We sell positioning equipment from a catalogue to schools, laboratories and small workshops. They ask for a motor-driven linear slide, a one-axis table, for dispensing, inspection and light machining.

1. Rated stroke: 200 mm. Versions with 100 and 300 mm will follow and should share most parts.
2. Lying flat, it moves 30 kg and bears 50 kg at most. Upright, it lifts 15 kg whose centre is 50 mm off the table's face.
3. Speed: up to 100 mm/s with those moving loads.
4. The table returns to a position within 0.05 mm, approached from either side.
5. Size with motor, without leads: at most 430 mm long, 90 mm wide and 80 mm high. Mass: at most 3.5 kg.
6. Customers' fixtures have four M4 screws on a 30 x 60 mm pattern. The slide is fastened from below with slot-6 T-nuts in rows 20 mm apart. Limit switches need a place along the sides.
7. The motor comes with the slide. It holds 0.9 N m and has an 8 mm shaft and a standard NEMA 23 face (pilot 38.1 x 1.6 mm, four holes on a 47.14 mm square), so that customers can change it. Their drivers give 24 V and 3 A a phase.
8. Driver, supply, switches and brake are the customer's. A customer will at some time drive the table into its end at full motor force; nothing may break.
9. Use is indoors, dry, with some dust. It should run 2,000 hours before a bearing wears out. Greasing by the user is acceptable.
10. We expect to sell 1,500 a year of this stroke.
11. Cost matters a good deal: this is a lower-middle product, above hobby kits and well below industrial axes.

We have CNC milling and turning, sawing, sheet metal work, welding and assembly benches. Suppliers do extrusion, casting, moulding, gear cutting, grinding and surface treatment, and we buy standard drive and bearing parts.

The designer's answer:

**What the loads ask**

1. **The upright load sets the guide.** 15 kg is 147 N. With the table's face 17.5 mm above the screw, its lever is 67.5 mm and its moment 147 x 0.0675 = 9.9 N m. Lying flat, the worst case is 490 N at mid stroke.

2. **The motor at a standstill sets the thrust parts.** A 0.9 N m motor on a 4 mm lead at 90% efficiency pushes 0.9 x 2π x 0.9 / 0.004 = 1,270 N. Everything in the thrust path must bear that.

**Turning 0.9 N m into a lift**

3. **Ball screw, 12 x 4.** Upright, the guide adds about 54 N of friction (four bushes at 134 N, coefficient 0.1), so the drive must give about 201 N.
   - A toothed belt on a 20-tooth, 2 mm pitch pulley moves 40 mm a turn. Even the full 0.9 N m then gives only 141 N.
   - A trapezoidal screw of 4 mm lead at 40% efficiency gives 188 N at the 0.3 N m expected at speed. That also fails.
   - The ball screw gives 424 N at that torque. 100 mm/s is 1,500 rpm, and a full step is 0.02 mm.

4. **Motor in line.** Folded back beside an 80 mm slide, a 57 mm motor makes it 137 mm wide; above the slide it breaks the height limit. In line, the slide is 386 mm long, within the 430.

**Guiding the table without a ground bed**

5. **Two 12 mm hardened shafts, 58 mm apart, level with the screw.** Thrust from the nut then acts in the plane of the guides. Profile rails on the base would be stiffer, but need milled seats and cost more. Shafts of 10 mm would sag (12/10)⁴ = 2.1 times as much.

6. **Two bronze bushes to a shaft, 37 mm between middles.** The 9.9 N m puts 134 N on each; a stall at the table puts 1,270 x 17.5 / (2 x 37) = 300 N, of the 2 kN that one bears. Compact ball bushes 28 mm long need a carriage of about 60 mm, which still fits the length limit. They run lighter, but the screw has thrust to spare, so the cheaper bush wins.

7. **A carriage 50 mm long between stops 268.5 mm apart, with rubber buffers.** At 1,500 rpm the rotor and screw hold 0.40 J. Against bare stops, with screw and bearings yielding about 1 mm per 20 kN, that peaks at √(2 x 20,000 x 400) = 4,000 N, far above the 1.45 kN that the angular contact bearing takes. So each shaft carries a ring of nitrile rubber at either end, 22 mm across and 8 mm long. That leaves 202.5 mm, or 1.25 mm beyond the rated stroke at each end. The nut's flange and screw heads lie sunk in a pocket, so only the carriage's flat faces meet the buffers.

**Keeping thrust out of the motor**

8. **One fixed end, in the support.** An angular contact bearing takes thrust toward the motor; its axial limit is 1.45 kN. Two 608 bearings would be cheaper, but each is good for only about 0.7 kN axially. A thrust bearing (5 kN static) takes the other direction. A locknut draws the two toward each other, with a 1.5 mm web of the support between them, and sets the preload without shims.

9. **The web is loaded one way only.** The angular contact bearing's outer ring sits outside the thrust bearing's recess, on solid metal. Thrust away from the motor bends the web: as a plain cantilever from the 17 mm recess to the 12 mm ball circle, 6 x 1,270 x 2.5 / (π x 17 x 1.5²) = 159 MPa. 6061-T6 yields at about 270.

10. **A floating far end.** A 608 bearing can slide 0.5 mm in the end plate. Warmed by 20 K, the aluminium base outgrows the steel screw by 0.06 mm. The guide shafts are screwed to the end plate and end 1 mm short of the floor in the motor plate.

11. **A rigid coupling that centres the motor.** A flexible one forgives misalignment but costs more. Here the motor plate's bore is 38.4 mm round a 38.1 mm pilot, so the motor settles on the coupling before its screws are tightened. The rotor is set 0.3 mm back on its wave washer and carries no screw thrust.

**One backbone for three strokes**

12. **An extruded base, 80 x 20 mm, 6063-T6.** It includes the slots below, the side slots, the support's slots and the core holes for the plates' screws. This stroke alone uses 1,500 x 0.31 = 465 m a year, and the other strokes use the same die. A milled plate would need every slot cut.

13. **Dowels place the support and end plate.** In each, one dowel stands in a round hole and one in a slot that points to it, so a small pitch error does not jam. The motor plate has 0.4 mm of play round its screws, and the shafts locate it.

**Making**

- Base: sawn, milled to length, drilled and reamed in a jig, anodised clear.
- Plates, support, carriage: milled from 6061-T6, anodised black with the seats masked. Castings would still need the bores milled and would add tools. Bores that must line up are cut in one set-up.
- Shafts: cut from ground, chromed shafting, faced, one end tapped.
- Coupling: turned from 6061-T6. Locknut: turned from free-cutting hexagon steel.
- Bought: ball screw with machined ends and balls selected for 0.015 mm play at most, bearings, bushes, buffers, motor, screws, dowels, slot nuts.
- Four 0.5 mm² motor leads end in a keyed plug rated 10 A. No cable moves.

**Assembly and service**

1. Fit dowels and slot nuts to the base. Put the angular contact bearing in the support and screw the support down.
2. Press the bushes into the carriage, then fit the nut on its screw.
3. Pass the screw through the support; add thrust bearing and locknut, and lock it.
4. Hold two buffers against the support and feed the shafts through bushes, buffers and support. Push the other two buffers onto the shafts. Fit the floating bearing, circlip and end plate. Tighten the shaft screws with the carriage at that end, which spaces the shafts.
5. Fit the motor plate, then the motor with its coupling. Tighten the motor's screws, push the coupling 0.3 mm toward the motor and lock it to the screw.
6. For service, the motor comes off with two set screws and four flange screws. With the end plate off, the shafts draw out.

**Check against the brief**

- Stroke 200 mm: met, 202.5 between buffers. The other strokes change only the lengths of base, shafts and screw.
- 30 kg moving, 50 kg borne: met for strength. Each shaft sees at most 245 x 268.5 / 4 / 170 = 97 MPa, and its core yields above 300.
- 15 kg upright, and 100 mm/s: to be tested. The lift needs 0.14 N m; the 0.3 N m at 1,500 rpm is an estimate.
- 0.05 mm return: to be tested. The bushes' play, up to 0.035 for H7 on g6, over 49 mm lets the table's face shift 2 x 0.035 / 49 x 17.5 = 0.025. With 0.015 of nut play that gives 0.040, before motor lag.
- Size: met, 386 x 80 x 70 mm, within 430 x 90 x 80.
- Mass: estimated at 2.9 kg of the 3.5 allowed, to be weighed.
- Fixtures, slots, motor face, 24 V: met. The table's four M4 holes are 30 x 60 mm apart, the slots below 20 mm, the motor plate's holes 47.14 mm, and the motor takes 24 V at 3 A. Limit switches fit the base's side slots. The plates cover the slots' ends, so customers need drop-in nuts.
- Driven into the end: to be tested. The motor's steady push is held by calculation, with the least margin at the angular contact bearing, 1.45 to 1.27 kN. It squeezes the buffers by about 2 mm. At full speed the rotor and screw bring 0.40 J and the 30 kg another 0.15 J, and the motor pushes with 424 N until it falls out of step. Two buffers have 534 mm² together; with an effective modulus of 9 MPa they give 534 x 9 / 8 = 600 N/mm, and the peak is √(424² + 2 x 600 x 550) = 916 N. The modulus is an estimate, so the buffers' stiffness has to be measured, and the blow tested from slow to full speed. The end plate's two base screws take about 3 kN each, of the 8 kN that an M5 of class 8.8 bears.
- 2,000 hours: to be tested, because of bush wear. The thrust bearing lasts long enough: at 201 N plus about 220 N of preload, (3,900/421)³ million turns is 8,800 hours at 1,500 rpm. The angular contact bearing and the nut, rated 4.4 kN, outlast it under the same thrust. If the bushes wear out too soon, ball bushes must replace them.
- Cost: not costed; suppliers' prices for 1,500 a year have to be gathered before release.

Weak spots still open:

- The shafts stand free. At mid stroke 50 kg bends them by 0.12 mm if their ends are held rigidly and 0.46 mm if they can tilt. The screw then takes up to about a fifth of the load sideways. At 300 mm stroke the sag is 2.6 times as much. The nut's life under that side load has to be worked out; if it is short, the shafts must be thicker.
- An upright load can run the screw back with the power off, so the customer must add a brake or counterweight, and the catalogue must say so.
- A closed-loop motor fitted by the customer doesn't fall out of step. It keeps pushing as the buffers slow the table, and can overload the angular contact bearing. A torque limit for such motors has to be worked out, or a stronger bearing fitted.
- The motor plate stands 11 mm above the table, so a long fixture can strike it; the customer's drawing needs to show the free room.
- The screw and shafts are open to dust; only the nut has wipers. The bushes' wear test must include dust, and they need wipers too if it fails.

design.py (build123d, millimetres) builds the pieces and their assembly, and ends with product, the parts list, where each made piece names the folder of its shop programs. Its other words: bodies: what moves as one, the first standing still; joins: how the copies of a body hold; joints: a tree, each at 0 in the pose drawn; stops: copies that meet at the end of a range; couples: gears, screws, belts and cables; cables: drawn only; order: each copy with the way it comes from, and how far; show: about six seconds of the product at work; carries: the load of its use; yearly: how many are made in a year; spec: the ratings, loads, sizes and flows of such a product; drives: what moves each axis; tools: tool points with their payload; unit: two parts of one bought reducer or screw. Part 1 of 2:

FILE: design.py
"""Ball screw linear slide, 200 mm stroke, with a NEMA 23 stepper motor."""
import math

from build123d import *


# ---- Layout. x runs from the end plate's inner face toward the motor.
WIDTH = 80
AXIS_Z = 41.5  # screw, guide shafts and motor above the underside
SHAFT_Y = 29
SUPPORT_X = 268.5
CARRIAGE_X = 123.5
FLAT_TURN = 148  # the way the drive flats face, from +y toward +z
EDGE = 0.3  # broken edges, and the mouths of screw holes
LEAD_IN = 0.5  # mouths of seats, ends of shafts
CORNER_R = 0.5

# ---- Fasteners
PITCH = {3: 0.5, 4: 0.7, 5: 0.8}
CLEAR = {3: 3.5, 4: 4.5, 5: 5.5}
HEAD_D = {3: 5.5, 4: 7, 5: 8.5}
COUNTERBORE = {4: 8, 5: 9.5}
SOCKET = {3: 2.5, 4: 3, 5: 4}
DOWEL_D, DOWEL_L = 4, 12  # ISO 2338, m6 in H7, shut in between the base and the support or end plate
DOWEL_PILOT = 3.8
DOWEL_SUNK = 7  # from the base's top or end
DOWEL_SEAT, DOWEL_DRILLED = 6, 7  # in support and end plate
DOWEL_SLOT_W, DOWEL_SLOT_L = 4.02, 5  # there the far dowel of each pair stands in a slot that points to the near one

# ---- Base
BASE_L, BASE_H, BASE_R = 310, 20, 1.5
DIE_R = 0.4  # all other corners of the section
SLOT_W = 6.2  # slot 6
SLOT_20 = (1.8, 11, 3.4, 6.1)  # 20-series slot 6: lip, inner width, depth of its upright sides, depth
SLOT_30 = (3, 11.5, 6.2, 9.2)  # 30-series slot 6, for the support's nuts
TOP_SLOT_Y = 15
FOOT_SLOT_PITCH = 20  # four mounting slots below
GROOVE_Y, GROOVE_W, GROOVE_DEEP = 25, 5, 1.5
CORE_Y, CORE_Z, CORE_TAPPED = 30, 10, 14  # core holes for the plates' M5 screws
ROUND_VOID_Y, ROUND_VOID_Z, ROUND_VOID_D = 20, 6, 3.5  # keeps the walls even, and is reamed for the end plate's dowels
MID_VOID = [(2.5, 2), (2.5, 4.2), (6.4, 8.1), (10, 8.1), (10, 10.2), (7.3, 13), (7.3, 18)]  # one half
SIDE_VOID = [(29.5, 14.2), (32.5, 14.2), (35.3, 17), (35.3, 18), (29.5, 18)]
FOOT_TAPPED, FOOT_DRILLED = 8.8, 10  # from the base's top

# ---- Plates. The base alone sets their distance. The end plate is dowelled to it; the guide shafts locate the motor plate from the support close by.
PLATE_T = 10
END_PLATE_H = 58
MOTOR_PLATE_H, MOTOR_PLATE_R = 70, 4
PLATE_HEAD_DEEP = 5.3  # counterbores in the outer faces
PLATE_HOLE_D = 5.8  # ISO 273 coarse for M5: 0.4 each way
PLATE_LIFT = 0.3  # neither plate's foot ever stands below the base's underside
SHAFT_SEAT_D = 12.02  # 12 G7, in both plates and through the support
SHAFT_SEAT_DEEP = 2  # in the end plate, where screws draw the shafts to the floor
SHAFT_SLIDE_DEEP, SHAFT_FLOAT = 7, 1  # in the motor plate, where they end short of the floor and are free to slide
FLOAT_SEAT_DEEP, FLOAT_WINDOW_D = 7.5, 18  # the 608 floats by 0.5
PILOT_BORE = 38.4  # NEMA 23 pilot, with 0.15 each way so that the motor centres on the rigid coupling

# ---- Support
SUPPORT_T, SUPPORT_H = 12, 38
FOOT_L, FOOT_H = 24, 10
SUPPORT_HEAD_DEEP, FOOT_HEAD_DEEP = 6, 5.5
FOOT_SCREW_AT = (SUPPORT_T + FOOT_L) / 2
FIXED_SEAT_DEEP = 6.5
RELIEF_D, RELIEF_DEEP = 19, 0.25  # the seat's floor touches the outer ring only
WEB_T, WEB_HOLE_D = 1.5, 9  # the wall between the two bearings
THRUST_SEAT_D = 17
THRUST_SEAT_DEEP = SUPPORT_T - FIXED_SEAT_DEEP - RELIEF_DEEP - WEB_T

# ---- Carriage
CARRIAGE_L, CARRIAGE_H, TABLE_UP = 50, 33.5, 17.5
TABLE_PITCH_X, TABLE_PITCH_Y = 30, 60
SIDE_HOLE_DOWN = 6
TABLE_TAPPED, TABLE_DRILLED = 8, 9.1  # M4 for the load
SIDE_TAPPED, SIDE_DRILLED = 6, 7.1  # M4 for a switch flag or cable clip
LOCK_AT, LOCK_PITCH = 7, 16  # holes for the set screws on the nut's flange
LOCK_SCREW_L = 4
POCKET_D, POCKET_W, POCKET_DEEP, POCKET_R = 40.6, 26.4, 10.2, 3.5  # the nut's flange and screws lie sunk
NUT_TAPPED, NUT_DRILLED = 7.5, 9

# ---- Guide
SHAFT_D = 12  # g6
SHAFT_L = SHAFT_SEAT_DEEP + BASE_L + SHAFT_SLIDE_DEEP - SHAFT_FLOAT
SHAFT_TAPPED, SHAFT_DRILLED = 11.5, 14
# Each shaft carries a bronze bush at either end of the carriage, with grease between them: two ball bushes are longer than the carriage.
# Their middles are 37 apart, so 10 N m of pitch or yaw puts 135 N on each, and a stall at the table 300 N, of the 2 kN that one bears.
BUSH_D, BUSH_L, BUSH_SUNK = 15, 12, 0.5
BUSH_PRESS, BUSH_PLAY = 0.03, 0.02  # s7 in H7, which closes its bore to H7
BUSH_AT = (BUSH_SUNK, CARRIAGE_L - BUSH_SUNK - BUSH_L)
# A rubber ring on each shaft at either end softens the blow when the table is driven into its stop.
BUFFER_D, BUFFER_L, BUFFER_PRESS = 22, 8, 0.03

# ---- Bearings
JOURNAL_D = 8  # h6
FLOAT_D, FLOAT_W, FLOAT_INNER = 22, 7, 12.5  # bearing 608
# An angular contact bearing takes the radial load and the thrust toward the motor, a thrust bearing the other way.
# The locknut draws both against the support's web, and so sets their preload.
FIXED_D, FIXED_W, FIXED_INNER = 22, 7, 12.5  # bearing 708A
FIXED_PROUD = FIXED_W - FIXED_SEAT_DEEP
THRUST_D, THRUST_W, THRUST_CLEAR = 16, 5, 0.2  # bearing F8-16M; what each washer is clear of the shaft or under the other
THRUST_WASHER_T, THRUST_CAGE_T, THRUST_BALL_D, THRUST_BALLS = 1.7, 0.8, 2.381, 9
THRUST_TRACK_R = (JOURNAL_D + THRUST_D) / 4
THRUST_X = SUPPORT_X + SUPPORT_T - THRUST_SEAT_DEEP
FIXED_SPAN = THRUST_X + THRUST_W - SUPPORT_X + FIXED_PROUD
CLIP_GROOVE_D, CLIP_GROOVE_W, CLIP_T = 7.6, 0.9, 0.8  # DIN 471 8 x 0.8
CLIP_BACK, CLIP_LUG, CLIP_LUG_W, CLIP_GAP, CLIP_EYE = 1.5, 3.2, 2.4, 1.8, 1.2

# ---- Ball screw 1204
SCREW_D, LEAD = 12, 4
SHOULDER_X = SUPPORT_X - FIXED_PROUD
TRACK_R, TRACK_GROOVE_R = 6.15, 1.25  # the balls' centres, and the groove's section: a Gothic arch, drawn as one arc clear of the balls
GROOVE_ARC, CREST_R, CREST_ARC = 58, 1.8, 20  # the flank's slope where the crest's radius starts, that radius, and the slope where it ends
FAR_JOURNAL_L = 9.5
FINE_PITCH = 1  # M8 x 1
DRIVE_JOURNAL_L = 13  # ground plain from the shoulder into the thrust bearing's shaft washer, which it centres
LOCK_THREAD_AT = DRIVE_JOURNAL_L + FINE_PITCH  # full thread after a run-out of one pitch, with no relief for the thrust bearing's cage to drop into
STUB_AT = 19  # from the shoulder
STUB_D, STUB_L, STUB_FLAT_L = 6.35, 10, 8
FLAT_DEEP, SLIP = 0.5, 0.02  # drive flats; what the shafts are under the coupling's bores
NUT_D, NUT_L, NUT_BORE = 24, 28, 12.4  # miniature nut SFK1204
NUT_FLANGE_D, NUT_FLANGE_T, NUT_FLATS = 40, 6, 25  # its flange, with four holes for M3
NUT_PCD, NUT_HOLE_ANGLE = 32, 30
WIPER_D, WIPER_T = 18, 2
BALL_D, CIRCUIT_BALLS, RETURN_D = 2.381, 16, 9
RETURN_SWEEP, RETURN_LIFT = 70, 1.4  # degrees and mm in which a return lifts the balls over the crest
RETURN_TURNS = (600, 1080, 1560)  # degrees along the nut's track at which the returns sit
NUT_X = CARRIAGE_X + POCKET_DEEP
NUT_HOLES = [(i * NUT_PCD / 2 * math.cos(math.radians(NUT_HOLE_ANGLE)), j * NUT_PCD / 2 * math.sin(math.radians(NUT_HOLE_ANGLE))) for i in (-1, 1) for j in (-1, 1)]

# ---- Locknut and coupling
LOCKNUT_AF, LOCKNUT_T, LOCKNUT_FACE_D, LOCKNUT_MOUTH = 14, 5, 13.4, 0.2  # its face reaches past the thrust bearing's balls
LOCKNUT_RELIEF = 0.8  # the countersink in that face clears the thread's run-out
LOCKNUT_SCREW_TURN = -90
LOCKNUT_X = SHOULDER_X + FIXED_SPAN
COUPLING_X, COUPLING_D, COUPLING_L = 286, 20, 25
COUPLING_SCREW_M, COUPLING_SCREW_L, COUPLING_SCREW_PITCH = 3, 5, 14
COUPLING_SCREW_AT = [(COUPLING_L + side * COUPLING_SCREW_PITCH) / 2 for side in (-1, 1)]
COUPLING_SCREW_TURNS = (0, -90)
COUPLING_BORE_DEEP = 13.5  # on the motor's side, 1.5 deeper than its shaft reaches
COUPLING_RECESS_D, COUPLING_RECESS_DEEP = 17, 2  # clears the locknut's end

# ---- The locknut's set screw, whose brass tip spares the thread that it presses on
SET_SCREW_BRASS_D = 3  # thread, major diameter
SET_SCREW_BRASS_L = 4  # length with the tip
SET_SCREW_BRASS_PITCH = 0.5  # thread pitch, coarse
SET_SCREW_BRASS_KEY = 1.5  # hexagon socket, across flats
SET_SCREW_BRASS_SOCKET = 1.2  # socket depth
SET_SCREW_BRASS_TIP = 1.4  # tip diameter
SET_SCREW_BRASS_OUT = 0.7  # how far the tip stands out
SET_SCREW_BRASS_IN = 0.8  # how deep the tip sits in the screw

# ---- Motor, NEMA 23
MOTOR_X = BASE_L + PLATE_T
MOTOR_S, MOTOR_L = 57, 56
MOTOR_FLANGE_T, MOTOR_FLANGE_R = 5, 4.5
FRONT_CAP_L, REAR_CAP_L = 11, 11.5
STACK_L = MOTOR_L - FRONT_CAP_L - REAR_CAP_L
STACK_MID = -FRONT_CAP_L - STACK_L / 2
NOTCH_AT, NOTCH_R, NOTCH_EDGE_R = 19.5, 4, 2  # corner notches for the flange screws
MOTOR_PITCH, MOTOR_HOLE_D, PILOT_D, PILOT_H = 47.14, 5, 38.1, 1.6  # NEMA 23 face
SCALLOP_AT, SCALLOP_R, SCALLOP_DEEP, SCALLOP_L = 16, 10, 1, 3  # two shallow hollows in each upright side of the flange
MOTOR_SHAFT_D, MOTOR_SHAFT_L, MOTOR_FLAT_L = 8, 21, 15
ROTOR_FLOAT = 0.3  # the coupling holds the rotor this far back on its wave washer, so that it follows the screw both ways
LABEL_L, LABEL_H, LABEL_R, LABEL_T = 16, 31, 3, 0.1
LABEL_PITCH, LABEL_DOWN = 16.5, 2
ROTOR_D, AIR_GAP, ROTOR_TEETH, TOOTH_W = 34, 0.15, 50, 1.1
MAGNET_D, MAGNET_T = 30, 2.5
ROTOR_STACK_L = (STACK_L - MAGNET_T) / 2
POLES, POLE_W, SHOE_AT, YOKE_AT, POLE_GAP = 8, 5, 19, 23.5, 2.2
LINER_T, COIL_T = 0.6, 3.4
WIRE_D, LINK_WIRE_R, TAIL_AT = 0.6, (22.2, 21.2), 19.5
CAP_ROOM_DEEP, BOSS_D, BOSS_SHORT = 7.5, 27, 2
MOTOR_SPACER_D, WAVE_H = 11, 0.8
TIE_AT, TIE_L, TIE_HOLE_D, TIE_HEAD_DEEP = (24.5, 14.5), 50, 3.2, 3.2
LEAD_D, LEAD_PITCH, LEAD_BACK = 1.5, 2.5, 50  # the four leads
GROMMET_W, GROMMET_H, GROMMET_OUT = 12, 4, 2
LEAD_BOARD = (7, 14, 1)
PLUG_W, PLUG_L, PLUG_H, PLUG_PITCH = 15.8, 14, 7, 3.96
CONTACT_D, CONTACT_L, CONTACT_AT = 2.6, 9, 2  # crimp contacts
PLUG_X, PLUG_Y = MOTOR_X + 46, 80

LOW = (Align.CENTER, Align.CENTER, Align.MIN)
HIGH = (Align.CENTER, Align.CENTER, Align.MAX)
SIDES = (-1, 1)


def facing(point, normal):
    """The place of a hole or screw on a face with that outward normal."""
    return Plane(origin=point, z_dir=normal).location


def along(x, y=0, z=AXIS_Z, way=1, turn=0):
    """The place of a piece whose own z lies along the travel, and whose own y is up."""
    return Plane(origin=(x, y, z), x_dir=(0, way, 0), z_dir=(way, 0, 0)).location * Rot(0, 0, turn)


def bore(d, depth, lead_in=LEAD_IN):
    """A flat-bottomed hole with a chamfered mouth, at the current locations."""
    Cylinder(d / 2, depth, align=HIGH, mode=Mode.SUBTRACT)
    if lead_in:
        Cone(d / 2, d / 2 + lead_in, lead_in, align=HIGH, mode=Mode.SUBTRACT)


def tapped_hole(m, tapped, drilled):
    bore(m, tapped, EDGE)
    bore(m - PITCH[m], drilled, 0)


def dowel_hole(reamed, drilled, lead_in=EDGE):
    bore(DOWEL_D, reamed, lead_in)
    bore(DOWEL_PILOT, drilled, 0)


def dowel_slot():
    """The room of a slot along x, with its lead-in and the hole that it is milled from. Its mouth lies on z = 0."""
    with BuildPart() as room:
        with BuildSketch():
            SlotOverall(DOWEL_SLOT_L, DOWEL_SLOT_W)
        extrude(amount=-DOWEL_SEAT)
        with BuildSketch():
            SlotOverall(DOWEL_SLOT_L + 2 * EDGE, DOWEL_SLOT_W + 2 * EDGE)
        extrude(amount=-EDGE, taper=45)
        Cylinder(DOWEL_PILOT / 2, DOWEL_DRILLED, align=HIGH)
    return room.part


def end_edges(part):
    """The outlines of the lowest and the highest face."""
    faces = part.faces().sort_by(Axis.Z)
    return faces[0].outer_wire().edges() + faces[-1].outer_wire().edges()


def mirrored(half):
    return half + [(-x, y) for x, y in reversed(half)]


# ================================================================ Made pieces
def slot_outline(lip, inner, upright, deep):
    """A T-slot that opens toward -y at the origin."""
    return mirrored([(SLOT_W / 2, -1), (SLOT_W / 2, lip), (inner / 2, lip), (inner / 2, upright), (inner / 2 - deep + upright, deep)])


def base_section():
    with BuildSketch() as section:
        Rectangle(WIDTH, BASE_H, align=(Align.CENTER, Align.MIN))
        with Locations(*[Location((s * WIDTH / 2, BASE_H / 2), s * 90) for s in SIDES]):
            Polygon(*slot_outline(*SLOT_20), align=None, mode=Mode.SUBTRACT)
        with GridLocations(FOOT_SLOT_PITCH, 0, 4, 1):
            Polygon(*slot_outline(*SLOT_20), align=None, mode=Mode.SUBTRACT)
        with Locations(*[Location((s * TOP_SLOT_Y, BASE_H), 180) for s in SIDES]):
            Polygon(*slot_outline(*SLOT_30), align=None, mode=Mode.SUBTRACT)
        with Locations(*[(s * GROOVE_Y, BASE_H) for s in SIDES]):
            Rectangle(GROOVE_W, 2 * GROOVE_DEEP, mode=Mode.SUBTRACT)
        Polygon(*mirrored(MID_VOID), align=None, mode=Mode.SUBTRACT)
        for s in SIDES:
            Polygon(*[(s * y, z) for y, z in SIDE_VOID[::s]], align=None, mode=Mode.SUBTRACT)
        fillet(section.vertices(), DIE_R)
        RectangleRounded(WIDTH, BASE_H, BASE_R, align=(Align.CENTER, Align.MIN), mode=Mode.INTERSECT)
        with Locations(*[(s * CORE_Y, CORE_Z) for s in SIDES]):
            Circle((5 - PITCH[5]) / 2, mode=Mode.SUBTRACT)
        with Locations(*[(s * ROUND_VOID_Y, ROUND_VOID_Z) for s in SIDES]):
            Circle(ROUND_VOID_D / 2, mode=Mode.SUBTRACT)
    return section.sketch


def make_base():
    section = Plane.YZ * base_section()
    with BuildPart() as base:
        extrude(section, amount=BASE_L, dir=(1, 0, 0))
        for x, out in ((0, -1), (BASE_L, 1)):
            with Locations(*[facing((x, s * CORE_Y, CORE_Z), (out, 0, 0)) for s in SIDES]):
                bore(5, CORE_TAPPED, EDGE)
        with Locations(*[facing((0, s * ROUND_VOID_Y, ROUND_VOID_Z), (-1, 0, 0)) for s in SIDES]):  # the end plate's dowels
            bore(DOWEL_D, DOWEL_SUNK, EDGE)
        with Locations(*[(SUPPORT_X + SUPPORT_T / 2, s * GROOVE_Y, BASE_H) for s in SIDES]):  # the support's dowels
            dowel_hole(DOWEL_SUNK, DOWEL_SUNK + 1, GROOVE_DEEP + EDGE)
        with Locations(*[(SUPPORT_X + FOOT_SCREW_AT, s * GROOVE_Y, BASE_H) for s in SIDES]):  # its foot screws
            bore(4, FOOT_TAPPED, GROOVE_DEEP + EDGE)
            bore(4 - PITCH[4], FOOT_DRILLED, 0)
    return base.part


SHAFT_SPOTS = [(s * SHAFT_Y, 0) for s in SIDES]
CORE_SPOTS = [(s * CORE_Y, CORE_Z - AXIS_Z) for s in SIDES]
DOWEL_SPOTS = [(s * ROUND_VOID_Y, ROUND_VOID_Z - AXIS_Z) for s in SIDES]
MOTOR_SPOTS = [(i * MOTOR_PITCH / 2, j * MOTOR_PITCH / 2) for i in SIDES for j in SIDES]


def plate(height, top_r, seat_deep, screws):
    """What both plates share. The origin is on the screw's axis, in the inner face."""
    with BuildPart() as blank:
        with BuildSketch() as outline:
            with Locations((0, (height + PLATE_LIFT) / 2 - AXIS_Z)):
                Rectangle(WIDTH, height - PLATE_LIFT)
            fillet(outline.vertices().group_by(Axis.Y)[-1], top_r)
            fillet(outline.vertices().group_by(Axis.Y)[0], CORNER_R)
        extrude(amount=-PLATE_T)
        chamfer(end_edges(blank), EDGE)
        with Locations(*SHAFT_SPOTS):
            bore(SHAFT_SEAT_D, seat_deep, EDGE)
        with Locations(*[facing((x, y, -PLATE_T), (0, 0, -1)) for x, y in screws]):
            bore(COUNTERBORE[5], PLATE_HEAD_DEEP, EDGE)
            bore(PLATE_HOLE_D, PLATE_T, 0)
    return blank.part


def make_end_plate():
    blank, slot = plate(END_PLATE_H, CORNER_R, SHAFT_SEAT_DEEP, SHAFT_SPOTS + CORE_SPOTS), dowel_slot()
    with BuildPart() as end:
        add(blank)
        bore(FLOAT_D, FLOAT_SEAT_DEEP)  # H7 for bearing 608
        with Locations(facing((0, 0, -PLATE_T), (0, 0, -1))):  # room for the circlip
            bore(FLOAT_WINDOW_D, PLATE_T, EDGE)
        with Locations(DOWEL_SPOTS[0]):
            dowel_hole(DOWEL_SEAT, DOWEL_DRILLED)
        with Locations(DOWEL_SPOTS[1]):
            add(slot, mode=Mode.SUBTRACT)
    return end.part


def make_motor_plate():
    blank = plate(MOTOR_PLATE_H, MOTOR_PLATE_R, SHAFT_SLIDE_DEEP, CORE_SPOTS)
    with BuildPart() as mount:
        add(blank)
        for z, out in ((0, 1), (-PLATE_T, -1)):  # NEMA 23 face
            with Locations(facing((0, 0, z), (0, 0, out))):
                bore(PILOT_BORE, PLATE_T)
            with Locations(*[facing((x, y, z), (0, 0, out)) for x, y in MOTOR_SPOTS]):
                bore(4, PLATE_T, EDGE)
    return mount.part


SUPPORT_SOLE = BASE_H - AXIS_Z


def make_support():
    """The origin is on the screw's axis, in the face toward the carriage."""
    slot = dowel_slot()
    near, far = [Pos(s * GROOVE_Y, SUPPORT_SOLE, SUPPORT_T / 2) * Rot(90, 0, 0) for s in SIDES]
    with BuildPart() as support:
        with BuildSketch():
            with Locations((0, SUPPORT_SOLE + SUPPORT_H / 2)):
                RectangleRounded(WIDTH, SUPPORT_H, CORNER_R)
        extrude(amount=FOOT_L)
        with Locations((0, SUPPORT_SOLE + FOOT_H, SUPPORT_T)):
            Box(WIDTH, SUPPORT_H, FOOT_L, align=(Align.CENTER, Align.MIN, Align.MIN), mode=Mode.SUBTRACT)
        chamfer(support.faces().sort_by(Axis.Z)[0].edges(), EDGE)
        with Locations(facing((0, 0, 0), (0, 0, -1))):
            bore(FIXED_D, FIXED_SEAT_DEEP, EDGE)  # H7 for bearing 708A
            bore(RELIEF_D, FIXED_SEAT_DEEP + RELIEF_DEEP, 0)
            bore(WEB_HOLE_D, SUPPORT_T, 0)
        with Locations((0, 0, SUPPORT_T)):  # for bearing F8-16M, which centres itself on its balls
            bore(THRUST_SEAT_D, THRUST_SEAT_DEEP, EDGE)
        for z, out in ((0, -1), (SUPPORT_T, 1)):
            with Locations(*[facing((x, y, z), (0, 0, out)) for x, y in SHAFT_SPOTS]):
                bore(SHAFT_SEAT_D, SUPPORT_T)
        with Locations(*[facing((s * TOP_SLOT_Y, SUPPORT_SOLE + SUPPORT_H, SUPPORT_T / 2), (0, 1, 0)) for s in SIDES]):
            bore(COUNTERBORE[5], SUPPORT_HEAD_DEEP, EDGE)
            bore(CLEAR[5], SUPPORT_H, 0)
        with Locations(*[facing((s * GROOVE_Y, SUPPORT_SOLE + FOOT_H, FOOT_SCREW_AT), (0, 1, 0)) for s in SIDES]):
            bore(COUNTERBORE[4], FOOT_HEAD_DEEP, 0)
            bore(CLEAR[4], FOOT_H, 0)
        with Locations(near):
            dowel_hole(DOWEL_SEAT, DOWEL_DRILLED)
        with Locations(far):
            add(slot, mode=Mode.SUBTRACT)
    return support.part


TABLE_ROWS = [(CARRIAGE_L + s * TABLE_PITCH_X) / 2 for s in SIDES]


def flange_pocket():
    with BuildSketch() as pocket:
        Circle(POCKET_D / 2)
        Rectangle(WIDTH, POCKET_W, mode=Mode.INTERSECT)
        fillet(pocket.vertices().filter_by(lambda v: abs(v.Y) > 1), POCKET_R)
    return pocket.sketch


def make_carriage():
    """The origin is on the screw's axis, in the face toward the end plate."""
    pocket = flange_pocket()
    with BuildPart() as carriage:
        with BuildSketch():
            with Locations((0, TABLE_UP - CARRIAGE_H / 2)):
                RectangleRounded(WIDTH, CARRIAGE_H, CORNER_R)
        extrude(amount=CARRIAGE_L)
        chamfer(end_edges(carriage), EDGE)
        extrude(pocket, amount=POCKET_DEEP, dir=(0, 0, 1), mode=Mode.SUBTRACT)
        chamfer(carriage.faces().sort_by(Axis.Z)[0].inner_wires()[0].edges(), EDGE)
        with Locations((0, 0, CARRIAGE_L), facing((0, 0, POCKET_DEEP), (0, 0, -1))):  # H7 for the ball nut
            bore(NUT_D, CARRIAGE_L - POCKET_DEEP)
        with Locations(*[facing((x, y, POCKET_DEEP), (0, 0, -1)) for x, y in NUT_HOLES]):
            tapped_hole(3, NUT_TAPPED, NUT_DRILLED)
        for z, out in ((0, -1), (CARRIAGE_L, 1)):  # H7 right through, so that both bushes are in line
            with Locations(*[facing((x, y, z), (0, 0, out)) for x, y in SHAFT_SPOTS]):
                bore(BUSH_D, CARRIAGE_L, EDGE)
        with Locations(*[facing((s * TABLE_PITCH_Y / 2, TABLE_UP, z), (0, 1, 0)) for s in SIDES for z in TABLE_ROWS]):
            tapped_hole(4, TABLE_TAPPED, TABLE_DRILLED)
        with Locations(*[facing((s * WIDTH / 2, TABLE_UP - SIDE_HOLE_DOWN, z), (s, 0, 0)) for s in SIDES for z in TABLE_ROWS]):
            tapped_hole(4, SIDE_TAPPED, SIDE_DRILLED)
        with Locations(*[facing((s * LOCK_PITCH / 2, TABLE_UP, LOCK_AT), (0, 1, 0)) for s in SIDES]):
            bore(4, TABLE_UP - NUT_FLATS / 2, EDGE)
    return carriage.part


def make_guide_shaft():
    with BuildPart() as shaft:
        Cylinder(SHAFT_D / 2, SHAFT_L, align=LOW)
        chamfer(end_edges(shaft), LEAD_IN)
        with Locations(facing((0, 0, 0), (0, 0, -1))):
            tapped_hole(5, SHAFT_TAPPED, SHAFT_DRILLED)
    return shaft.part


def radial(r, turn, z):
    """A place at radius r whose z points away from the axis."""
    return Rot(0, 0, turn) * facing((r, 0, z), (1, 0, 0))


def make_coupling():
    with BuildPart() as coupling:
        Cylinder(COUPLING_D / 2, COUPLING_L, align=LOW)
        chamfer(end_edges(coupling), LEAD_IN)
        with Locations(facing((0, 0, 0), (0, 0, -1))):
            bore(COUPLING_RECESS_D, COUPLING_RECESS_DEEP, 0)
        with Locations(facing((0, 0, COUPLING_RECESS_DEEP), (0, 0, -1))):  # H7 for the screw's stub
            bore(STUB_D, COUPLING_L, EDGE)
        with Locations((0, 0, COUPLING_L)):  # H7 for the NEMA 23 shaft
            bore(MOTOR_SHAFT_D, COUPLING_BORE_DEEP)
        with Locations(*[radial(COUPLING_D / 2, turn, z) for turn in COUPLING_SCREW_TURNS for z in COUPLING_SCREW_AT]):
            bore(COUPLING_SCREW_M, COUPLING_D / 2, 0)
    return coupling.part


def make_locknut():
    corner = LOCKNUT_AF / math.sqrt(3)
    bevel = (corner - LOCKNUT_FACE_D / 2) * math.tan(math.radians(30))
    with BuildPart() as nut:
        with BuildSketch(Plane.XZ):
            Polygon((0, 0), (LOCKNUT_FACE_D / 2, 0), (corner, bevel), (corner, LOCKNUT_T - bevel), (LOCKNUT_FACE_D / 2, LOCKNUT_T), (0, LOCKNUT_T), align=None)
        revolve(axis=Axis.Z)
        with BuildSketch():
            RegularPolygon(LOCKNUT_AF / 2, 6, major_radius=False)
        extrude(amount=LOCKNUT_T, mode=Mode.INTERSECT)
        with Locations((0, 0, LOCKNUT_T)):  # M8 x 1
            bore(JOURNAL_D, LOCKNUT_T, LOCKNUT_MOUTH)
        with Locations(facing((0, 0, 0), (0, 0, -1))):
            bore(JOURNAL_D, LOCKNUT_T, LOCKNUT_RELIEF)
        with Locations(radial(LOCKNUT_AF / 2, LOCKNUT_SCREW_TURN, LOCKNUT_T / 2)):  # M3 set screw
            bore(3, LOCKNUT_AF / 2, 0)
    return nut.part


# ================================================================ Bought: ball screw
def nut_groove():
    with BuildSketch(Plane.XZ) as groove:
        with Locations((TRACK_R, 0)):
            Circle(TRACK_GROOVE_R)
    return groove.sketch


def screw_groove():
    """The rolled groove: the ball's arc, which runs out into the crest by a radius on each side."""
    def at(s, arc, flare=0):
        a, b, reach = math.radians(arc), math.radians(flare or arc), TRACK_GROOVE_R + CREST_R
        return (TRACK_R - reach * math.cos(a) + CREST_R * math.cos(b), s * (reach * math.sin(a) - CREST_R * math.sin(b)))

    with BuildSketch(Plane.XZ) as groove:
        with BuildLine():
            ThreePointArc(at(-1, GROOVE_ARC), at(1, 0), at(1, GROOVE_ARC))
            for s in SIDES:
                ThreePointArc(at(s, GROOVE_ARC), at(s, GROOVE_ARC, (GROOVE_ARC + CREST_ARC) / 2), at(s, GROOVE_ARC, CREST_ARC))
            Polyline(at(-1, GROOVE_ARC, CREST_ARC), (SCREW_D, 0), at(1, GROOVE_ARC, CREST_ARC))
        make_face()
    return groove.sketch


def track_turn(groove):
    """One turn of the ball track, which starts on +x at z = 0."""
    with BuildPart() as turn:
        with BuildLine() as path:
            Helix(LEAD, LEAD, TRACK_R)
        sweep(groove, path=path.line, is_frenet=True)
    return turn.part


def make_ball_screw():
    """The origin is the shoulder that bears on the fixed bearings."""
    turn = track_turn(screw_groove())
    start = (NUT_X - SHOULDER_X + LEAD * FLAT_TURN / 360) % LEAD
    with BuildPart() as screw:
        Cylinder(SCREW_D / 2, SHOULDER_X, align=HIGH)
        with Locations(*[(0, 0, start - k * LEAD) for k in range(round(SHOULDER_X / LEAD) + 3)]):
            add(turn, mode=Mode.SUBTRACT)
        with BuildSketch(Plane.XZ):  # drive end
            j, stub = JOURNAL_D / 2, (STUB_D - SLIP) / 2
            Polygon((0, 0), (j, 0), (j, STUB_AT - LEAD_IN), (j - LEAD_IN, STUB_AT), (stub, STUB_AT),
                    (stub, STUB_AT + STUB_L - LEAD_IN), (stub - LEAD_IN, STUB_AT + STUB_L), (0, STUB_AT + STUB_L), align=None)
        revolve(axis=Axis.Z)
        with Locations((STUB_D / 2 - FLAT_DEEP, 0, STUB_AT + STUB_L)):
            Box(STUB_D, STUB_D, STUB_FLAT_L, align=(Align.MIN, Align.CENTER, Align.MAX), mode=Mode.SUBTRACT)
        with BuildSketch(Plane.XZ):  # floating end
            groove = CLIP_GROOVE_D / 2
            with Locations((0, -SHOULDER_X)):
                Polygon((0, 0), (0, -FAR_JOURNAL_L), (j - LEAD_IN, -FAR_JOURNAL_L), (j, LEAD_IN - FAR_JOURNAL_L), (j, -FLOAT_W - CLIP_GROOVE_W),
                        (groove, -FLOAT_W - CLIP_GROOVE_W), (groove, -FLOAT_W), (j, -FLOAT_W), (j, 0), align=None)
        revolve(axis=Axis.Z)
    return screw.part


def return_places():
    return [Location((0, 0, LEAD * turn / 360), (0, 0, turn)) for turn in RETURN_TURNS]


def make_ball_nut():
    """The origin is in the face of the flange that bears on the carriage."""
    turn = track_turn(nut_groove())
    with BuildPart() as nut:
        Cylinder(NUT_FLANGE_D / 2, NUT_FLANGE_T, align=HIGH)
        Box(NUT_FLANGE_D, NUT_FLATS, NUT_FLANGE_T, align=HIGH, mode=Mode.INTERSECT)
        Cylinder((NUT_D - SLIP) / 2, NUT_L - NUT_FLANGE_T, align=LOW)
        chamfer(nut.faces().sort_by(Axis.Z)[-1].edges(), LEAD_IN)
        with Locations(*NUT_HOLES):
            bore(CLEAR[3], NUT_FLANGE_T, 0)
        with Locations((0, 0, NUT_L - NUT_FLANGE_T), facing((0, 0, -NUT_FLANGE_T), (0, 0, -1))):
            bore(NUT_BORE, NUT_L, 0)
            bore(WIPER_D, WIPER_T, 0)
        with Locations(*[(0, 0, k * LEAD) for k in range(-2, round(NUT_L / LEAD) - 1)]):
            add(turn, mode=Mode.SUBTRACT)
        with Locations(*[place * radial(NUT_D / 2, 0, -LEAD / 2) for place in return_places()]):
            bore(RETURN_D, NUT_D / 2, 0)
    return nut.part


def ball_loop(angle):
    """A point of one circuit: the balls follow the track, and cross the crest to the turn before at +x."""
    s = min((angle + RETURN_SWEEP / 2) / RETURN_SWEEP, 1)
    r = TRACK_R + RETURN_LIFT * math.sin(math.pi * s)
    return Vector(r * math.cos(math.radians(angle)), r * math.sin(math.radians(angle)), LEAD * (angle / 360 - s * s * (3 - 2 * s)))


def make_ball_circuit():
    loop = Edge.make_spline([ball_loop(a - RETURN_SWEEP / 2) for a in range(0, 360, 5)], periodic=True)
    with BuildPart() as balls:
        with Locations(*[loop.position_at(k / CIRCUIT_BALLS) for k in range(CIRCUIT_BALLS)]):
            Sphere(BALL_D / 2)
    return balls.part


def make_ball_return():
    slant = math.degrees(math.atan2(LEAD, 2 * TRACK_R * math.sin(math.radians(RETURN_SWEEP / 2))))
    with BuildPart() as plug:
        with Locations(radial(NUT_D / 2, 0, -LEAD / 2)):
            Cylinder(RETURN_D / 2, NUT_D / 2, align=HIGH)
        Cylinder(NUT_D / 2 - EDGE, NUT_L, mode=Mode.INTERSECT)
        Cylinder(TRACK_R + TRACK_GROOVE_R, NUT_L, mode=Mode.SUBTRACT)
        with BuildSketch(Plane.YZ):  # the channel that leads the balls across
            with Locations((0, -LEAD / 2)):
                Rectangle(2 * RETURN_D, BALL_D + 1, rotation=-slant)
        extrude(amount=TRACK_R + RETURN_LIFT + TRACK_GROOVE_R, mode=Mode.SUBTRACT)
    return plug.part


def ring(outer, inner, length):
    with BuildPart() as piece:
        Cylinder(outer / 2, length, align=LOW)
        Hole(inner / 2)
    return piece.part


def make_nut_wiper():
    return ring(WIPER_D, NUT_BORE, WIPER_T)


# ================================================================ Bought: bearings, bushes, clips
def outer_ring(d, width, inner):
    """A ball bearing's outer ring, with its two shields a little under the faces."""
    with BuildPart() as piece:
        Cylinder(d / 2, width, align=LOW)
        chamfer(end_edges(piece), EDGE)
        with Locations((0, 0, width), facing((0, 0, 0), (0, 0, -1))):
            bore(d - 2.6, EDGE, 0)
        Hole(inner / 2 + 0.05)
    return piece.part


def make_fixed_outer():
    return outer_ring(FIXED_D, FIXED_W, FIXED_INNER)


def make_fixed_inner():
    return ring(FIXED_INNER, JOURNAL_D, FIXED_W)


def make_608_outer():
    return outer_ring(FLOAT_D, FLOAT_W, FLOAT_INNER)


def make_608_inner():
    return ring(FLOAT_INNER, JOURNAL_D, FLOAT_W)


def thrust_washer(outer, inner):
    """Its back lies on z = 0, its ball groove faces up."""
    with BuildPart() as washer:
        Cylinder(outer / 2, THRUST_WASHER_T, align=LOW)
        Hole(inner / 2)
        chamfer(washer.faces().sort_by(Axis.Z)[0].edges(), EDGE)
        with Locations((0, 0, THRUST_W / 2)):
            Torus(THRUST_TRACK_R, THRUST_BALL_D / 2 + 0.01, mode=Mode.SUBTRACT)
    return washer.part


def make_thrust_housing_washer():
    return thrust_washer(THRUST_D, JOURNAL_D + THRUST_CLEAR)


def make_thrust_shaft_washer():
    return thrust_washer(THRUST_D - THRUST_CLEAR, JOURNAL_D)


def make_thrust_balls():
    with BuildPart() as balls:
        Cylinder((THRUST_D - THRUST_CLEAR) / 2, THRUST_CAGE_T)
        Hole((JOURNAL_D + THRUST_CLEAR) / 2)
        with PolarLocations(THRUST_TRACK_R, THRUST_BALLS):
            Sphere(THRUST_BALL_D / 2)
    return balls.part


def make_linear_bush():
    with BuildPart() as bush:
        Cylinder((BUSH_D + BUSH_PRESS) / 2, BUSH_L, align=LOW)
        Hole((SHAFT_D + BUSH_PLAY) / 2)
        chamfer(bush.edges().filter_by(GeomType.CIRCLE), EDGE)
    return bush.part


def make_buffer():
    return ring(BUFFER_D, SHAFT_D - BUFFER_PRESS, BUFFER_L)  # as fitted, stretched from a bore of 11.5


def make_journal_circlip():
    inner, across = CLIP_GROOVE_D / 2, (CLIP_GAP + CLIP_LUG_W) / 2
    with BuildPart() as clip:
        with BuildSketch():
            with Locations((0, 0.2 * CLIP_BACK)):
                Circle(inner + 0.8 * CLIP_BACK)
            with Locations(*[(s * across, -0.6 * inner) for s in SIDES]):
                Rectangle(CLIP_LUG_W, inner + CLIP_LUG, align=(Align.CENTER, Align.MAX))
            Circle(inner + CLIP_LUG, mode=Mode.INTERSECT)
            Circle(inner, mode=Mode.SUBTRACT)
            Rectangle(CLIP_GAP, inner + 2 * CLIP_LUG, align=(Align.CENTER, Align.MAX), mode=Mode.SUBTRACT)
            with Locations(*[(s * across, -math.sqrt((inner + CLIP_LUG - CLIP_EYE) ** 2 - across**2)) for s in SIDES]):
                Circle(CLIP_EYE / 2, mode=Mode.SUBTRACT)
        extrude(amount=CLIP_T)
    return clip.part


# ================================================================ Bought: fasteners
def cap_screw(m, length):
    """ISO 4762."""
    with BuildPart() as screw:
        Cylinder(HEAD_D[m] / 2, m, align=LOW)
        Cylinder(m / 2, length, align=HIGH)
        chamfer(end_edges(screw), 0.1 * m)
        with BuildSketch(Plane.XY.offset(m)):
            RegularPolygon(SOCKET[m] / 2, 6, major_radius=False)
        extrude(amount=-0.55 * m, mode=Mode.SUBTRACT)
    return screw.part


def set_screw(m, length):
    """ISO 4026."""
    with BuildPart() as screw:
        Cylinder(m / 2, length, align=HIGH)
        chamfer(screw.faces().sort_by(Axis.Z)[0].edges(), 0.12 * m)
        with BuildSketch():
            RegularPolygon(m / 4, 6, major_radius=False)
        extrude(amount=-min(m / 2, length / 2), mode=Mode.SUBTRACT)
    return screw.part


def make_set_screw_brass_screw():
    up = (Align.CENTER, Align.CENTER, Align.MIN)
    with BuildPart() as screw:
        with Locations((0, 0, SET_SCREW_BRASS_OUT)):
            Cylinder(SET_SCREW_BRASS_D / 2, SET_SCREW_BRASS_L - SET_SCREW_BRASS_OUT, align=up)
        chamfer(screw.edges().filter_by(GeomType.CIRCLE), 0.6 * SET_SCREW_BRASS_PITCH)
        with Locations((0, 0, SET_SCREW_BRASS_OUT)):
            Cylinder(SET_SCREW_BRASS_TIP / 2, SET_SCREW_BRASS_IN, align=up, mode=Mode.SUBTRACT)
        with BuildSketch(Plane.XY.offset(SET_SCREW_BRASS_L)):
            RegularPolygon(SET_SCREW_BRASS_KEY / 2, 6, major_radius=False)
        extrude(amount=-SET_SCREW_BRASS_SOCKET, mode=Mode.SUBTRACT)
    return screw.part


def make_set_screw_brass_tip():
    with BuildPart() as tip:
        Cylinder(SET_SCREW_BRASS_TIP / 2, SET_SCREW_BRASS_OUT + SET_SCREW_BRASS_IN, align=(Align.CENTER, Align.CENTER, Align.MIN))
        chamfer(tip.edges().sort_by(Axis.Z)[0], 0.08 * SET_SCREW_BRASS_TIP)
    return tip.part


def make_dowel():
    with BuildPart() as dowel:
        Cylinder(DOWEL_D / 2, DOWEL_L, align=LOW)
        chamfer(end_edges(dowel), 0.4)
    return dowel.part


def make_slot_nut():
    """Slot 6, M5, with a sprung ball. Its shoulders lie on z = 0."""
    length, end, width, thick, upright, neck, rib, ball = 17, 6, 10.6, 5, 3.2, 5.9, 0.9, 3
    with BuildPart() as nut:
        with BuildSketch(Plane.YZ.offset(-end)):
            Polygon(*mirrored([(width / 2 - thick + upright, -thick), (width / 2, -upright), (width / 2, 0), (neck / 2, 0), (neck / 2, rib)]), align=None)
        extrude(amount=length)
        with Locations((length - end - ball / 2 - 0.6, 0, ball / 2 + SLOT_30[0] - SLOT_30[3])):
            Sphere(ball / 2)
        Hole(5 / 2)
    return nut.part


# ================================================================ Bought: stepper motor. Origin in the flange's face, the shaft toward +z.
TIE_PLACES = [Rot(0, 0, 90 * k) * Pos(*TIE_AT) for k in range(4)]
POLE_TURNS = [360 * k / POLES for k in range(POLES)]
MOTOR_BEARING_AT = (BOSS_SHORT - FRONT_CAP_L, -FRONT_CAP_L - STACK_L - BOSS_SHORT)  # their faces toward the rotor
LEAD_OFFSETS = [k - 1.5 for k in range(4)]


def motor_length(top, length):
    """A length of the body behind the flange, with its four notches."""
    with BuildPart() as block:
        with BuildSketch(Plane.XY.offset(top)) as outline:
            Rectangle(MOTOR_S, 2 * NOTCH_AT)
            Rectangle(2 * NOTCH_AT, MOTOR_S)
            fillet(outline.vertices().filter_by(lambda v: max(abs(v.X), abs(v.Y)) < NOTCH_AT + 1), NOTCH_R)
            fillet(outline.vertices().filter_by(lambda v: max(abs(v.X), abs(v.Y)) > MOTOR_S / 2 - 1), NOTCH_EDGE_R)
        extrude(amount=-length)
        chamfer(end_edges(block), 0.2)
    return block.part


def winding_room(top, deep):
    """The room in a cap for the coils' ends, round the bearing's boss."""
    with BuildPart() as room:
        with BuildSketch(Plane.XY.offset(top)):
            RegularPolygon(YOKE_AT, POLES, major_radius=False, rotation=180 / POLES)
        extrude(amount=deep)
        with Locations((0, 0, top + math.copysign(BOSS_SHORT, deep))):
            Cylinder(BOSS_D / 2, abs(deep), align=LOW if deep > 0 else HIGH, mode=Mode.SUBTRACT)
    return room.part


def make_motor_front_cap():
    body, room = motor_length(-1, FRONT_CAP_L - 1), winding_room(-FRONT_CAP_L, CAP_ROOM_DEEP)
    with BuildPart() as cap:
        with BuildSketch():
            RectangleRounded(MOTOR_S, MOTOR_S, MOTOR_FLANGE_R)
        extrude(amount=-MOTOR_FLANGE_T)
        add(body)
        Cylinder(PILOT_D / 2, PILOT_H, align=LOW)
        chamfer(cap.faces().sort_by(Axis.Z)[-1].edges(), EDGE)
        with Locations(*MOTOR_SPOTS):
            bore(MOTOR_HOLE_D, MOTOR_FLANGE_T, 0)
        with GridLocations(MOTOR_S + 2 * (SCALLOP_R - SCALLOP_DEEP), 2 * SCALLOP_AT, 2, 2):
            bore(2 * SCALLOP_R, SCALLOP_L, 0)
        add(room, mode=Mode.SUBTRACT)
        with Locations(facing((0, 0, MOTOR_BEARING_AT[0]), (0, 0, -1))):
            bore(FLOAT_D, FLOAT_W + ROTOR_FLOAT, EDGE)
        Hole(MOTOR_SHAFT_D / 2 + 0.5)
        with Locations(*[place * facing((0, 0, -FRONT_CAP_L), (0, 0, -1)) for place in TIE_PLACES]):
            bore(3, FRONT_CAP_L - 1, 0)
    return cap.part


def make_motor_rear_cap():
    top = REAR_CAP_L - MOTOR_L
    body, room = motor_length(top, REAR_CAP_L), winding_room(top, -CAP_ROOM_DEEP)
    with BuildPart() as cap:
        add(body)
        add(room, mode=Mode.SUBTRACT)
        with Locations((0, 0, MOTOR_BEARING_AT[1])):
            bore(FLOAT_D, FLOAT_W + WAVE_H, EDGE)
        with Locations(*[place * facing((0, 0, -MOTOR_L), (0, 0, -1)) for place in TIE_PLACES]):
            bore(HEAD_D[3] + 0.5, TIE_HEAD_DEEP, 0)
            bore(TIE_HOLE_D, REAR_CAP_L, 0)
        with Locations((-YOKE_AT, 0, -LEAD_BACK)):  # the leads' way out
            Box(MOTOR_S / 2 - YOKE_AT, GROMMET_W, GROMMET_H, align=(Align.MAX, Align.CENTER, Align.CENTER), mode=Mode.SUBTRACT)
    return cap.part


def make_motor_stator():
    body, bore_r = motor_length(-FRONT_CAP_L, STACK_L), ROTOR_D / 2 + AIR_GAP
    with BuildPart() as stator:
        add(body)
        with BuildSketch():  # the slots between eight toothed poles
            RegularPolygon(YOKE_AT, POLES, major_radius=False, rotation=180 / POLES)
            RegularPolygon(SHOE_AT, POLES, major_radius=False, rotation=180 / POLES, mode=Mode.SUBTRACT)
            with PolarLocations(YOKE_AT, POLES):
                Rectangle(YOKE_AT, POLE_W, mode=Mode.SUBTRACT)
            with PolarLocations(SHOE_AT, POLES, 180 / POLES):
                Rectangle(6, POLE_GAP)
            Circle(bore_r)
            with Locations(*[Rot(0, 0, pole + k * 360 / ROTOR_TEETH) * Pos(bore_r, 0) for pole in POLE_TURNS for k in range(-2, 3)]):
                Rectangle(TOOTH_W, TOOTH_W)
            with Locations(*TIE_PLACES):
                Circle(TIE_HOLE_D / 2)
        extrude(amount=-MOTOR_L, mode=Mode.SUBTRACT)
    return stator.part


def make_motor_insulator():
    """Lines the slots from the stack's middle, at z = 0, to beyond one end."""
    with BuildPart() as liner:
        with BuildSketch():
            RegularPolygon(YOKE_AT, POLES, major_radius=False, rotation=180 / POLES)
            RegularPolygon(YOKE_AT - LINER_T, POLES, major_radius=False, rotation=180 / POLES, mode=Mode.SUBTRACT)
        extrude(amount=STACK_L / 2 + LINER_T + COIL_T)
        with PolarLocations((YOKE_AT + SHOE_AT) / 2, POLES):
            Box(YOKE_AT - SHOE_AT, POLE_W + 2 * LINER_T, STACK_L / 2 + LINER_T, align=LOW)
            Box(YOKE_AT - SHOE_AT, POLE_W, STACK_L / 2, align=LOW, mode=Mode.SUBTRACT)
        split(bisect_by=Plane.XY.offset(LINER_T))  # the two insulators stop short of each other
    return liner.part


def make_motor_winding():
    """Eight coils, a link wire for each phase, and four tails down to the lead board."""
    half = STACK_L / 2 + LINER_T + COIL_T
    with BuildPart() as winding:
        with BuildSketch(*[Plane(Rot(0, 0, turn) * Pos(SHOE_AT, 0, STACK_MID) * Plane.YZ.location) for turn in POLE_TURNS]):
            RectangleRounded(POLE_W + 2 * (LINER_T + COIL_T), 2 * half, COIL_T)
            Rectangle(POLE_W + 2 * LINER_T, STACK_L + 2 * LINER_T, mode=Mode.SUBTRACT)
        extrude(amount=YOKE_AT - LINER_T - SHOE_AT)
        with BuildSketch(Plane.XY.offset(STACK_MID - half + WIRE_D / 2)):  # each link joins every second coil in series; drawn as whole rings
            for r in LINK_WIRE_R:
                Circle(r + WIRE_D / 2)
                Circle(r - WIRE_D / 2, mode=Mode.SUBTRACT)
        extrude(amount=-WIRE_D)
        with Locations(*[(-TAIL_AT, k * LEAD_PITCH, -LEAD_BACK - LEAD_D / 2) for k in LEAD_OFFSETS]):
            Cylinder(WIRE_D / 2, COIL_T + 1, align=LOW)
    return winding.part


def make_motor_shaft():
    with BuildPart() as shaft:
        Cylinder(MOTOR_SHAFT_D / 2, FLOAT_W - MOTOR_BEARING_AT[1], align=HIGH)
        Cylinder((MOTOR_SHAFT_D - SLIP) / 2, MOTOR_SHAFT_L, align=LOW)
        chamfer(end_edges(shaft), LEAD_IN)
        with Locations((MOTOR_SHAFT_D / 2 - FLAT_DEEP, 0, MOTOR_SHAFT_L)):
            Box(MOTOR_SHAFT_D, MOTOR_SHAFT_D, MOTOR_FLAT_L, align=(Align.MIN, Align.CENTER, Align.MAX), mode=Mode.SUBTRACT)
    return shaft.part


def make_motor_rotor():
    with BuildPart() as stack:
        with BuildSketch():
            Circle(ROTOR_D / 2)
            with PolarLocations(ROTOR_D / 2, ROTOR_TEETH):
                Rectangle(1.5 * TOOTH_W, TOOTH_W, mode=Mode.SUBTRACT)
            Circle(MOTOR_SHAFT_D / 2, mode=Mode.SUBTRACT)
        extrude(amount=ROTOR_STACK_L)
    return stack.part


def make_motor_magnet():
    return ring(MAGNET_D, MOTOR_SHAFT_D, MAGNET_T)


def make_motor_spacer():
    return ring(MOTOR_SPACER_D, MOTOR_SHAFT_D, BOSS_SHORT)


def make_motor_wave_washer():
    return ring(FLOAT_D - 0.5, FLOAT_D - 5, WAVE_H)  # as fitted, pressed down from a free height of 1.5


def make_motor_lead_board():
    with BuildPart() as board:
        with Locations((-YOKE_AT, 0, -LEAD_BACK - LEAD_D / 2)):
            Box(*LEAD_BOARD, align=(Align.MIN, Align.CENTER, Align.MAX))
    return board.part

def make_motor_grommet():
    with BuildPart() as grommet:
        with BuildSketch(Plane.YZ.offset(-YOKE_AT)):
            with Locations((0, -LEAD_BACK)):
                Rectangle(GROMMET_W, GROMMET_H)
        extrude(amount=YOKE_AT - MOTOR_S / 2)
        with BuildSketch(Plane.YZ.offset(-MOTOR_S / 2)):
            with Locations((0, -LEAD_BACK)):
                RectangleRounded(GROMMET_W + 3, GROMMET_H + 3, 2)
        extrude(amount=-GROMMET_OUT)
        with Locations(*[facing((-YOKE_AT, k * LEAD_PITCH, -LEAD_BACK), (1, 0, 0)) for k in LEAD_OFFSETS]):
            bore(LEAD_D + 0.1, MOTOR_S, 0)
    return grommet.part


def make_motor_label():
    with BuildPart() as label:
        with BuildSketch(Plane.YZ.offset(MOTOR_S / 2)):
            RectangleRounded(LABEL_H, LABEL_L, LABEL_R)
        extrude(amount=LABEL_T)
    return label.part


def make_motor_plug():
    """A four-pole socket housing with a latch and two keys. The leads enter at y = 0."""
    with BuildPart() as plug:
        Box(PLUG_W, PLUG_L, PLUG_H, align=(Align.CENTER, Align.MIN, Align.MIN))
        with Locations((0, PLUG_L, PLUG_H)):
            Box(PLUG_W / 3, PLUG_L - 4, 2, align=(Align.CENTER, Align.MAX, Align.MIN))
            with GridLocations(PLUG_W - 1, 0, 2, 1):
                Box(1, PLUG_L / 2, 1, align=(Align.CENTER, Align.MAX, Align.MIN))
        with Locations(*[facing((k * PLUG_PITCH, 0, PLUG_H / 2), (0, -1, 0)) for k in LEAD_OFFSETS]):
            bore(CONTACT_D, CONTACT_AT + CONTACT_L, 0)
        with Locations(*[facing((k * PLUG_PITCH, PLUG_L, PLUG_H / 2), (0, 1, 0)) for k in LEAD_OFFSETS]):
            bore(LEAD_D, PLUG_L, EDGE)
    return plug.part


def make_plug_contact():
    return ring(CONTACT_D, LEAD_D, CONTACT_L)


if __name__ == "__main__":
    shaft, dowel, bush, buffer, slot_nut = make_guide_shaft(), make_dowel(), make_linear_bush(), make_buffer(), make_slot_nut()
    outer_608, inner_608 = make_608_outer(), make_608_inner()
    wiper, ball_return, circuit = make_nut_wiper(), make_ball_return(), make_ball_circuit()
    insulator, rotor, spacer, label, contact = make_motor_insulator(), make_motor_rotor(), make_motor_spacer(), make_motor_label(), make_plug_contact()
    m5x12, m5x16, m5x40, m4x12, m3x12, tie = cap_screw(5, 12), cap_screw(5, 16), cap_screw(5, 40), cap_screw(4, 12), cap_screw(3, 12), cap_screw(3, TIE_L)
    flange_grub, coupling_grub = set_screw(4, LOCK_SCREW_L), set_screw(COUPLING_SCREW_M, COUPLING_SCREW_L)

    plate_heads = [(PLATE_HEAD_DEEP - PLATE_T, -1), (MOTOR_X - PLATE_HEAD_DEEP, 1)]
    dowels = [Pos(SUPPORT_X + SUPPORT_T / 2, s * GROOVE_Y, BASE_H - DOWEL_SUNK) for s in SIDES] + [along(DOWEL_SUNK, s * ROUND_VOID_Y, ROUND_VOID_Z, -1) for s in SIDES]
    nut, coupling, locknut = along(NUT_X), along(COUPLING_X, turn=FLAT_TURN), along(LOCKNUT_X, turn=FLAT_TURN)
    locknut_lock = locknut * radial(JOURNAL_D / 2, LOCKNUT_SCREW_TURN, LOCKNUT_T / 2)
    motor, motor_shaft = along(MOTOR_X, way=-1), along(MOTOR_X, way=-1, turn=180 - FLAT_TURN)
    motor_bearings = [Pos(0, 0, MOTOR_BEARING_AT[0]), Pos(0, 0, MOTOR_BEARING_AT[1] - FLOAT_W)]
    grub_tips = [(z, turn, d / 2 - (SLIP / 2 if turn else FLAT_DEEP)) for z, d in zip(COUPLING_SCREW_AT, (STUB_D, MOTOR_SHAFT_D)) for turn in COUPLING_SCREW_TURNS]

    assembly = Compound(children=[
        Location() * make_base(),  # Base-1
        along(0) * make_end_plate(),  # End plate-1
        along(BASE_L, way=-1) * make_motor_plate(),  # Motor plate-1
        along(SUPPORT_X) * make_support(),  # Support-1
        along(CARRIAGE_X) * make_carriage(),  # Carriage-1
        *[along(-SHAFT_SEAT_DEEP, s * SHAFT_Y) * shaft for s in SIDES],  # Guide shaft
        coupling * make_coupling(),  # Coupling-1
        locknut * make_locknut(),  # Locknut-1
        along(SHOULDER_X, turn=FLAT_TURN) * make_ball_screw(),  # Ball screw-1
        nut * make_ball_nut(),  # Ball nut-1
        *[nut * place * ball_return for place in return_places()],  # Ball return
        *[nut * place * circuit for place in return_places()],  # Ball circuit
        *[nut * Pos(0, 0, z - NUT_FLANGE_T) * wiper for z in (0, NUT_L - WIPER_T)],  # Nut wiper
        *[along(CARRIAGE_X + at, s * SHAFT_Y) * bush for at in BUSH_AT for s in SIDES],  # Linear bush
        *[along(x, s * SHAFT_Y) * buffer for x in (0, SUPPORT_X - BUFFER_L) for s in SIDES],  # Buffer
        along(SHOULDER_X) * make_fixed_outer(),  # Fixed bearing outer-1
        along(SHOULDER_X) * make_fixed_inner(),  # Fixed bearing inner-1
        along(THRUST_X) * make_thrust_housing_washer(),  # Thrust housing washer-1
        along(THRUST_X + THRUST_W / 2) * make_thrust_balls(),  # Thrust balls-1
        along(LOCKNUT_X, way=-1) * make_thrust_shaft_washer(),  # Thrust shaft washer-1
        along(-FLOAT_W) * outer_608,  # Floating bearing outer-1
        along(-FLOAT_W) * inner_608,  # Floating bearing inner-1
        along(-FLOAT_W - CLIP_T) * make_journal_circlip(),  # Journal circlip-1
        *[place * dowel for place in dowels],  # Dowel
        *[along(x, s * CORE_Y, CORE_Z, way) * m5x16 for x, way in plate_heads for s in SIDES],  # Plate screw
        *[along(PLATE_HEAD_DEEP - PLATE_T, s * SHAFT_Y, way=-1) * m5x12 for s in SIDES],  # Shaft screw
        *[Pos(SUPPORT_X + SUPPORT_T / 2, s * TOP_SLOT_Y, BASE_H + SUPPORT_H - SUPPORT_HEAD_DEEP) * m5x40 for s in SIDES],  # Support screw
        *[Pos(SUPPORT_X + SUPPORT_T / 2, s * TOP_SLOT_Y, BASE_H - SLOT_30[0]) * slot_nut for s in SIDES],  # Slot nut
        *[Pos(SUPPORT_X + FOOT_SCREW_AT, s * GROOVE_Y, BASE_H + FOOT_H - FOOT_HEAD_DEEP) * m4x12 for s in SIDES],  # Foot screw
        *[along(NUT_X - NUT_FLANGE_T, y, AXIS_Z + z, -1) * m3x12 for y, z in NUT_HOLES],  # Nut screw
        *[Pos(CARRIAGE_X + LOCK_AT, s * LOCK_PITCH / 2, AXIS_Z + NUT_FLATS / 2 + LOCK_SCREW_L) * flange_grub for s in SIDES],  # Flange set screw
        *[coupling * radial(r + COUPLING_SCREW_L, turn, z) * coupling_grub for z, turn, r in grub_tips],  # Coupling set screw
        locknut_lock * make_set_screw_brass_screw(),  # Locknut set screw-1
        locknut_lock * make_set_screw_brass_tip(),  # Set screw tip-1
        *[along(MOTOR_X + MOTOR_FLANGE_T, y, AXIS_Z + z) * m4x12 for y, z in MOTOR_SPOTS],  # Motor screw
        motor * make_motor_front_cap(),  # Motor front cap-1
        motor * make_motor_stator(),  # Motor stator-1
        motor * make_motor_rear_cap(),  # Motor rear cap-1
        *[motor * Pos(0, 0, STACK_MID) * Rot(flip, 0, 0) * insulator for flip in (0, 180)],  # Motor insulator
        motor * make_motor_winding(),  # Motor winding-1
        *[motor * place * facing((0, 0, TIE_HEAD_DEEP - MOTOR_L), (0, 0, -1)) * tie for place in TIE_PLACES],  # Motor tie screw
        *[motor * place * outer_608 for place in motor_bearings],  # Motor bearing outer
        *[motor * place * inner_608 for place in motor_bearings],  # Motor bearing inner
        motor * motor_bearings[1] * Pos(0, 0, -WAVE_H) * make_motor_wave_washer(),  # Motor wave washer-1
        motor_shaft * make_motor_shaft(),  # Motor shaft-1
        *[motor_shaft * Pos(0, 0, z) * Rot(0, 0, turn) * rotor for z, turn in ((STACK_MID + MAGNET_T / 2, 0), (STACK_MID - STACK_L / 2, 180 / ROTOR_TEETH))],  # Motor rotor
        motor * Pos(0, 0, STACK_MID - MAGNET_T / 2) * make_motor_magnet(),  # Motor magnet-1
        *[motor * Pos(0, 0, z) * spacer for z in (-FRONT_CAP_L, MOTOR_BEARING_AT[1])],  # Motor spacer
        motor * make_motor_lead_board(),  # Motor lead board-1
        motor * make_motor_grommet(),  # Motor grommet-1
        *[motor * Pos(0, -LABEL_DOWN, STACK_MID + s * LABEL_PITCH / 2) * label for s in SIDES],  # Motor label
        Pos(PLUG_X, PLUG_Y, 0) * make_motor_plug(),  # Motor plug-1
        *[facing((PLUG_X + k * PLUG_PITCH, PLUG_Y + CONTACT_AT, PLUG_H / 2), (0, 1, 0)) * contact for k in LEAD_OFFSETS],  # Plug contact
    ])


# ================================================================ Product
def copies(name, *numbers):
    return [f"{name}-{n}" for n in numbers]


def thread(d, start, end, male=False, pitch=None):
    return {"male": male, "d": d, "pitch": pitch or PITCH[d], "from": list(start), "to": list(end)}


def part_of(unit, material, finish, grams, **more):
    return {"bought": unit, "material": material, "finish": finish, "grams": grams, **more}


STEPPER = "NEMA 23 stepper motor 57 x 56, D shaft 8, 1.8 degrees, 24 V 3 A, 0.9 N m"
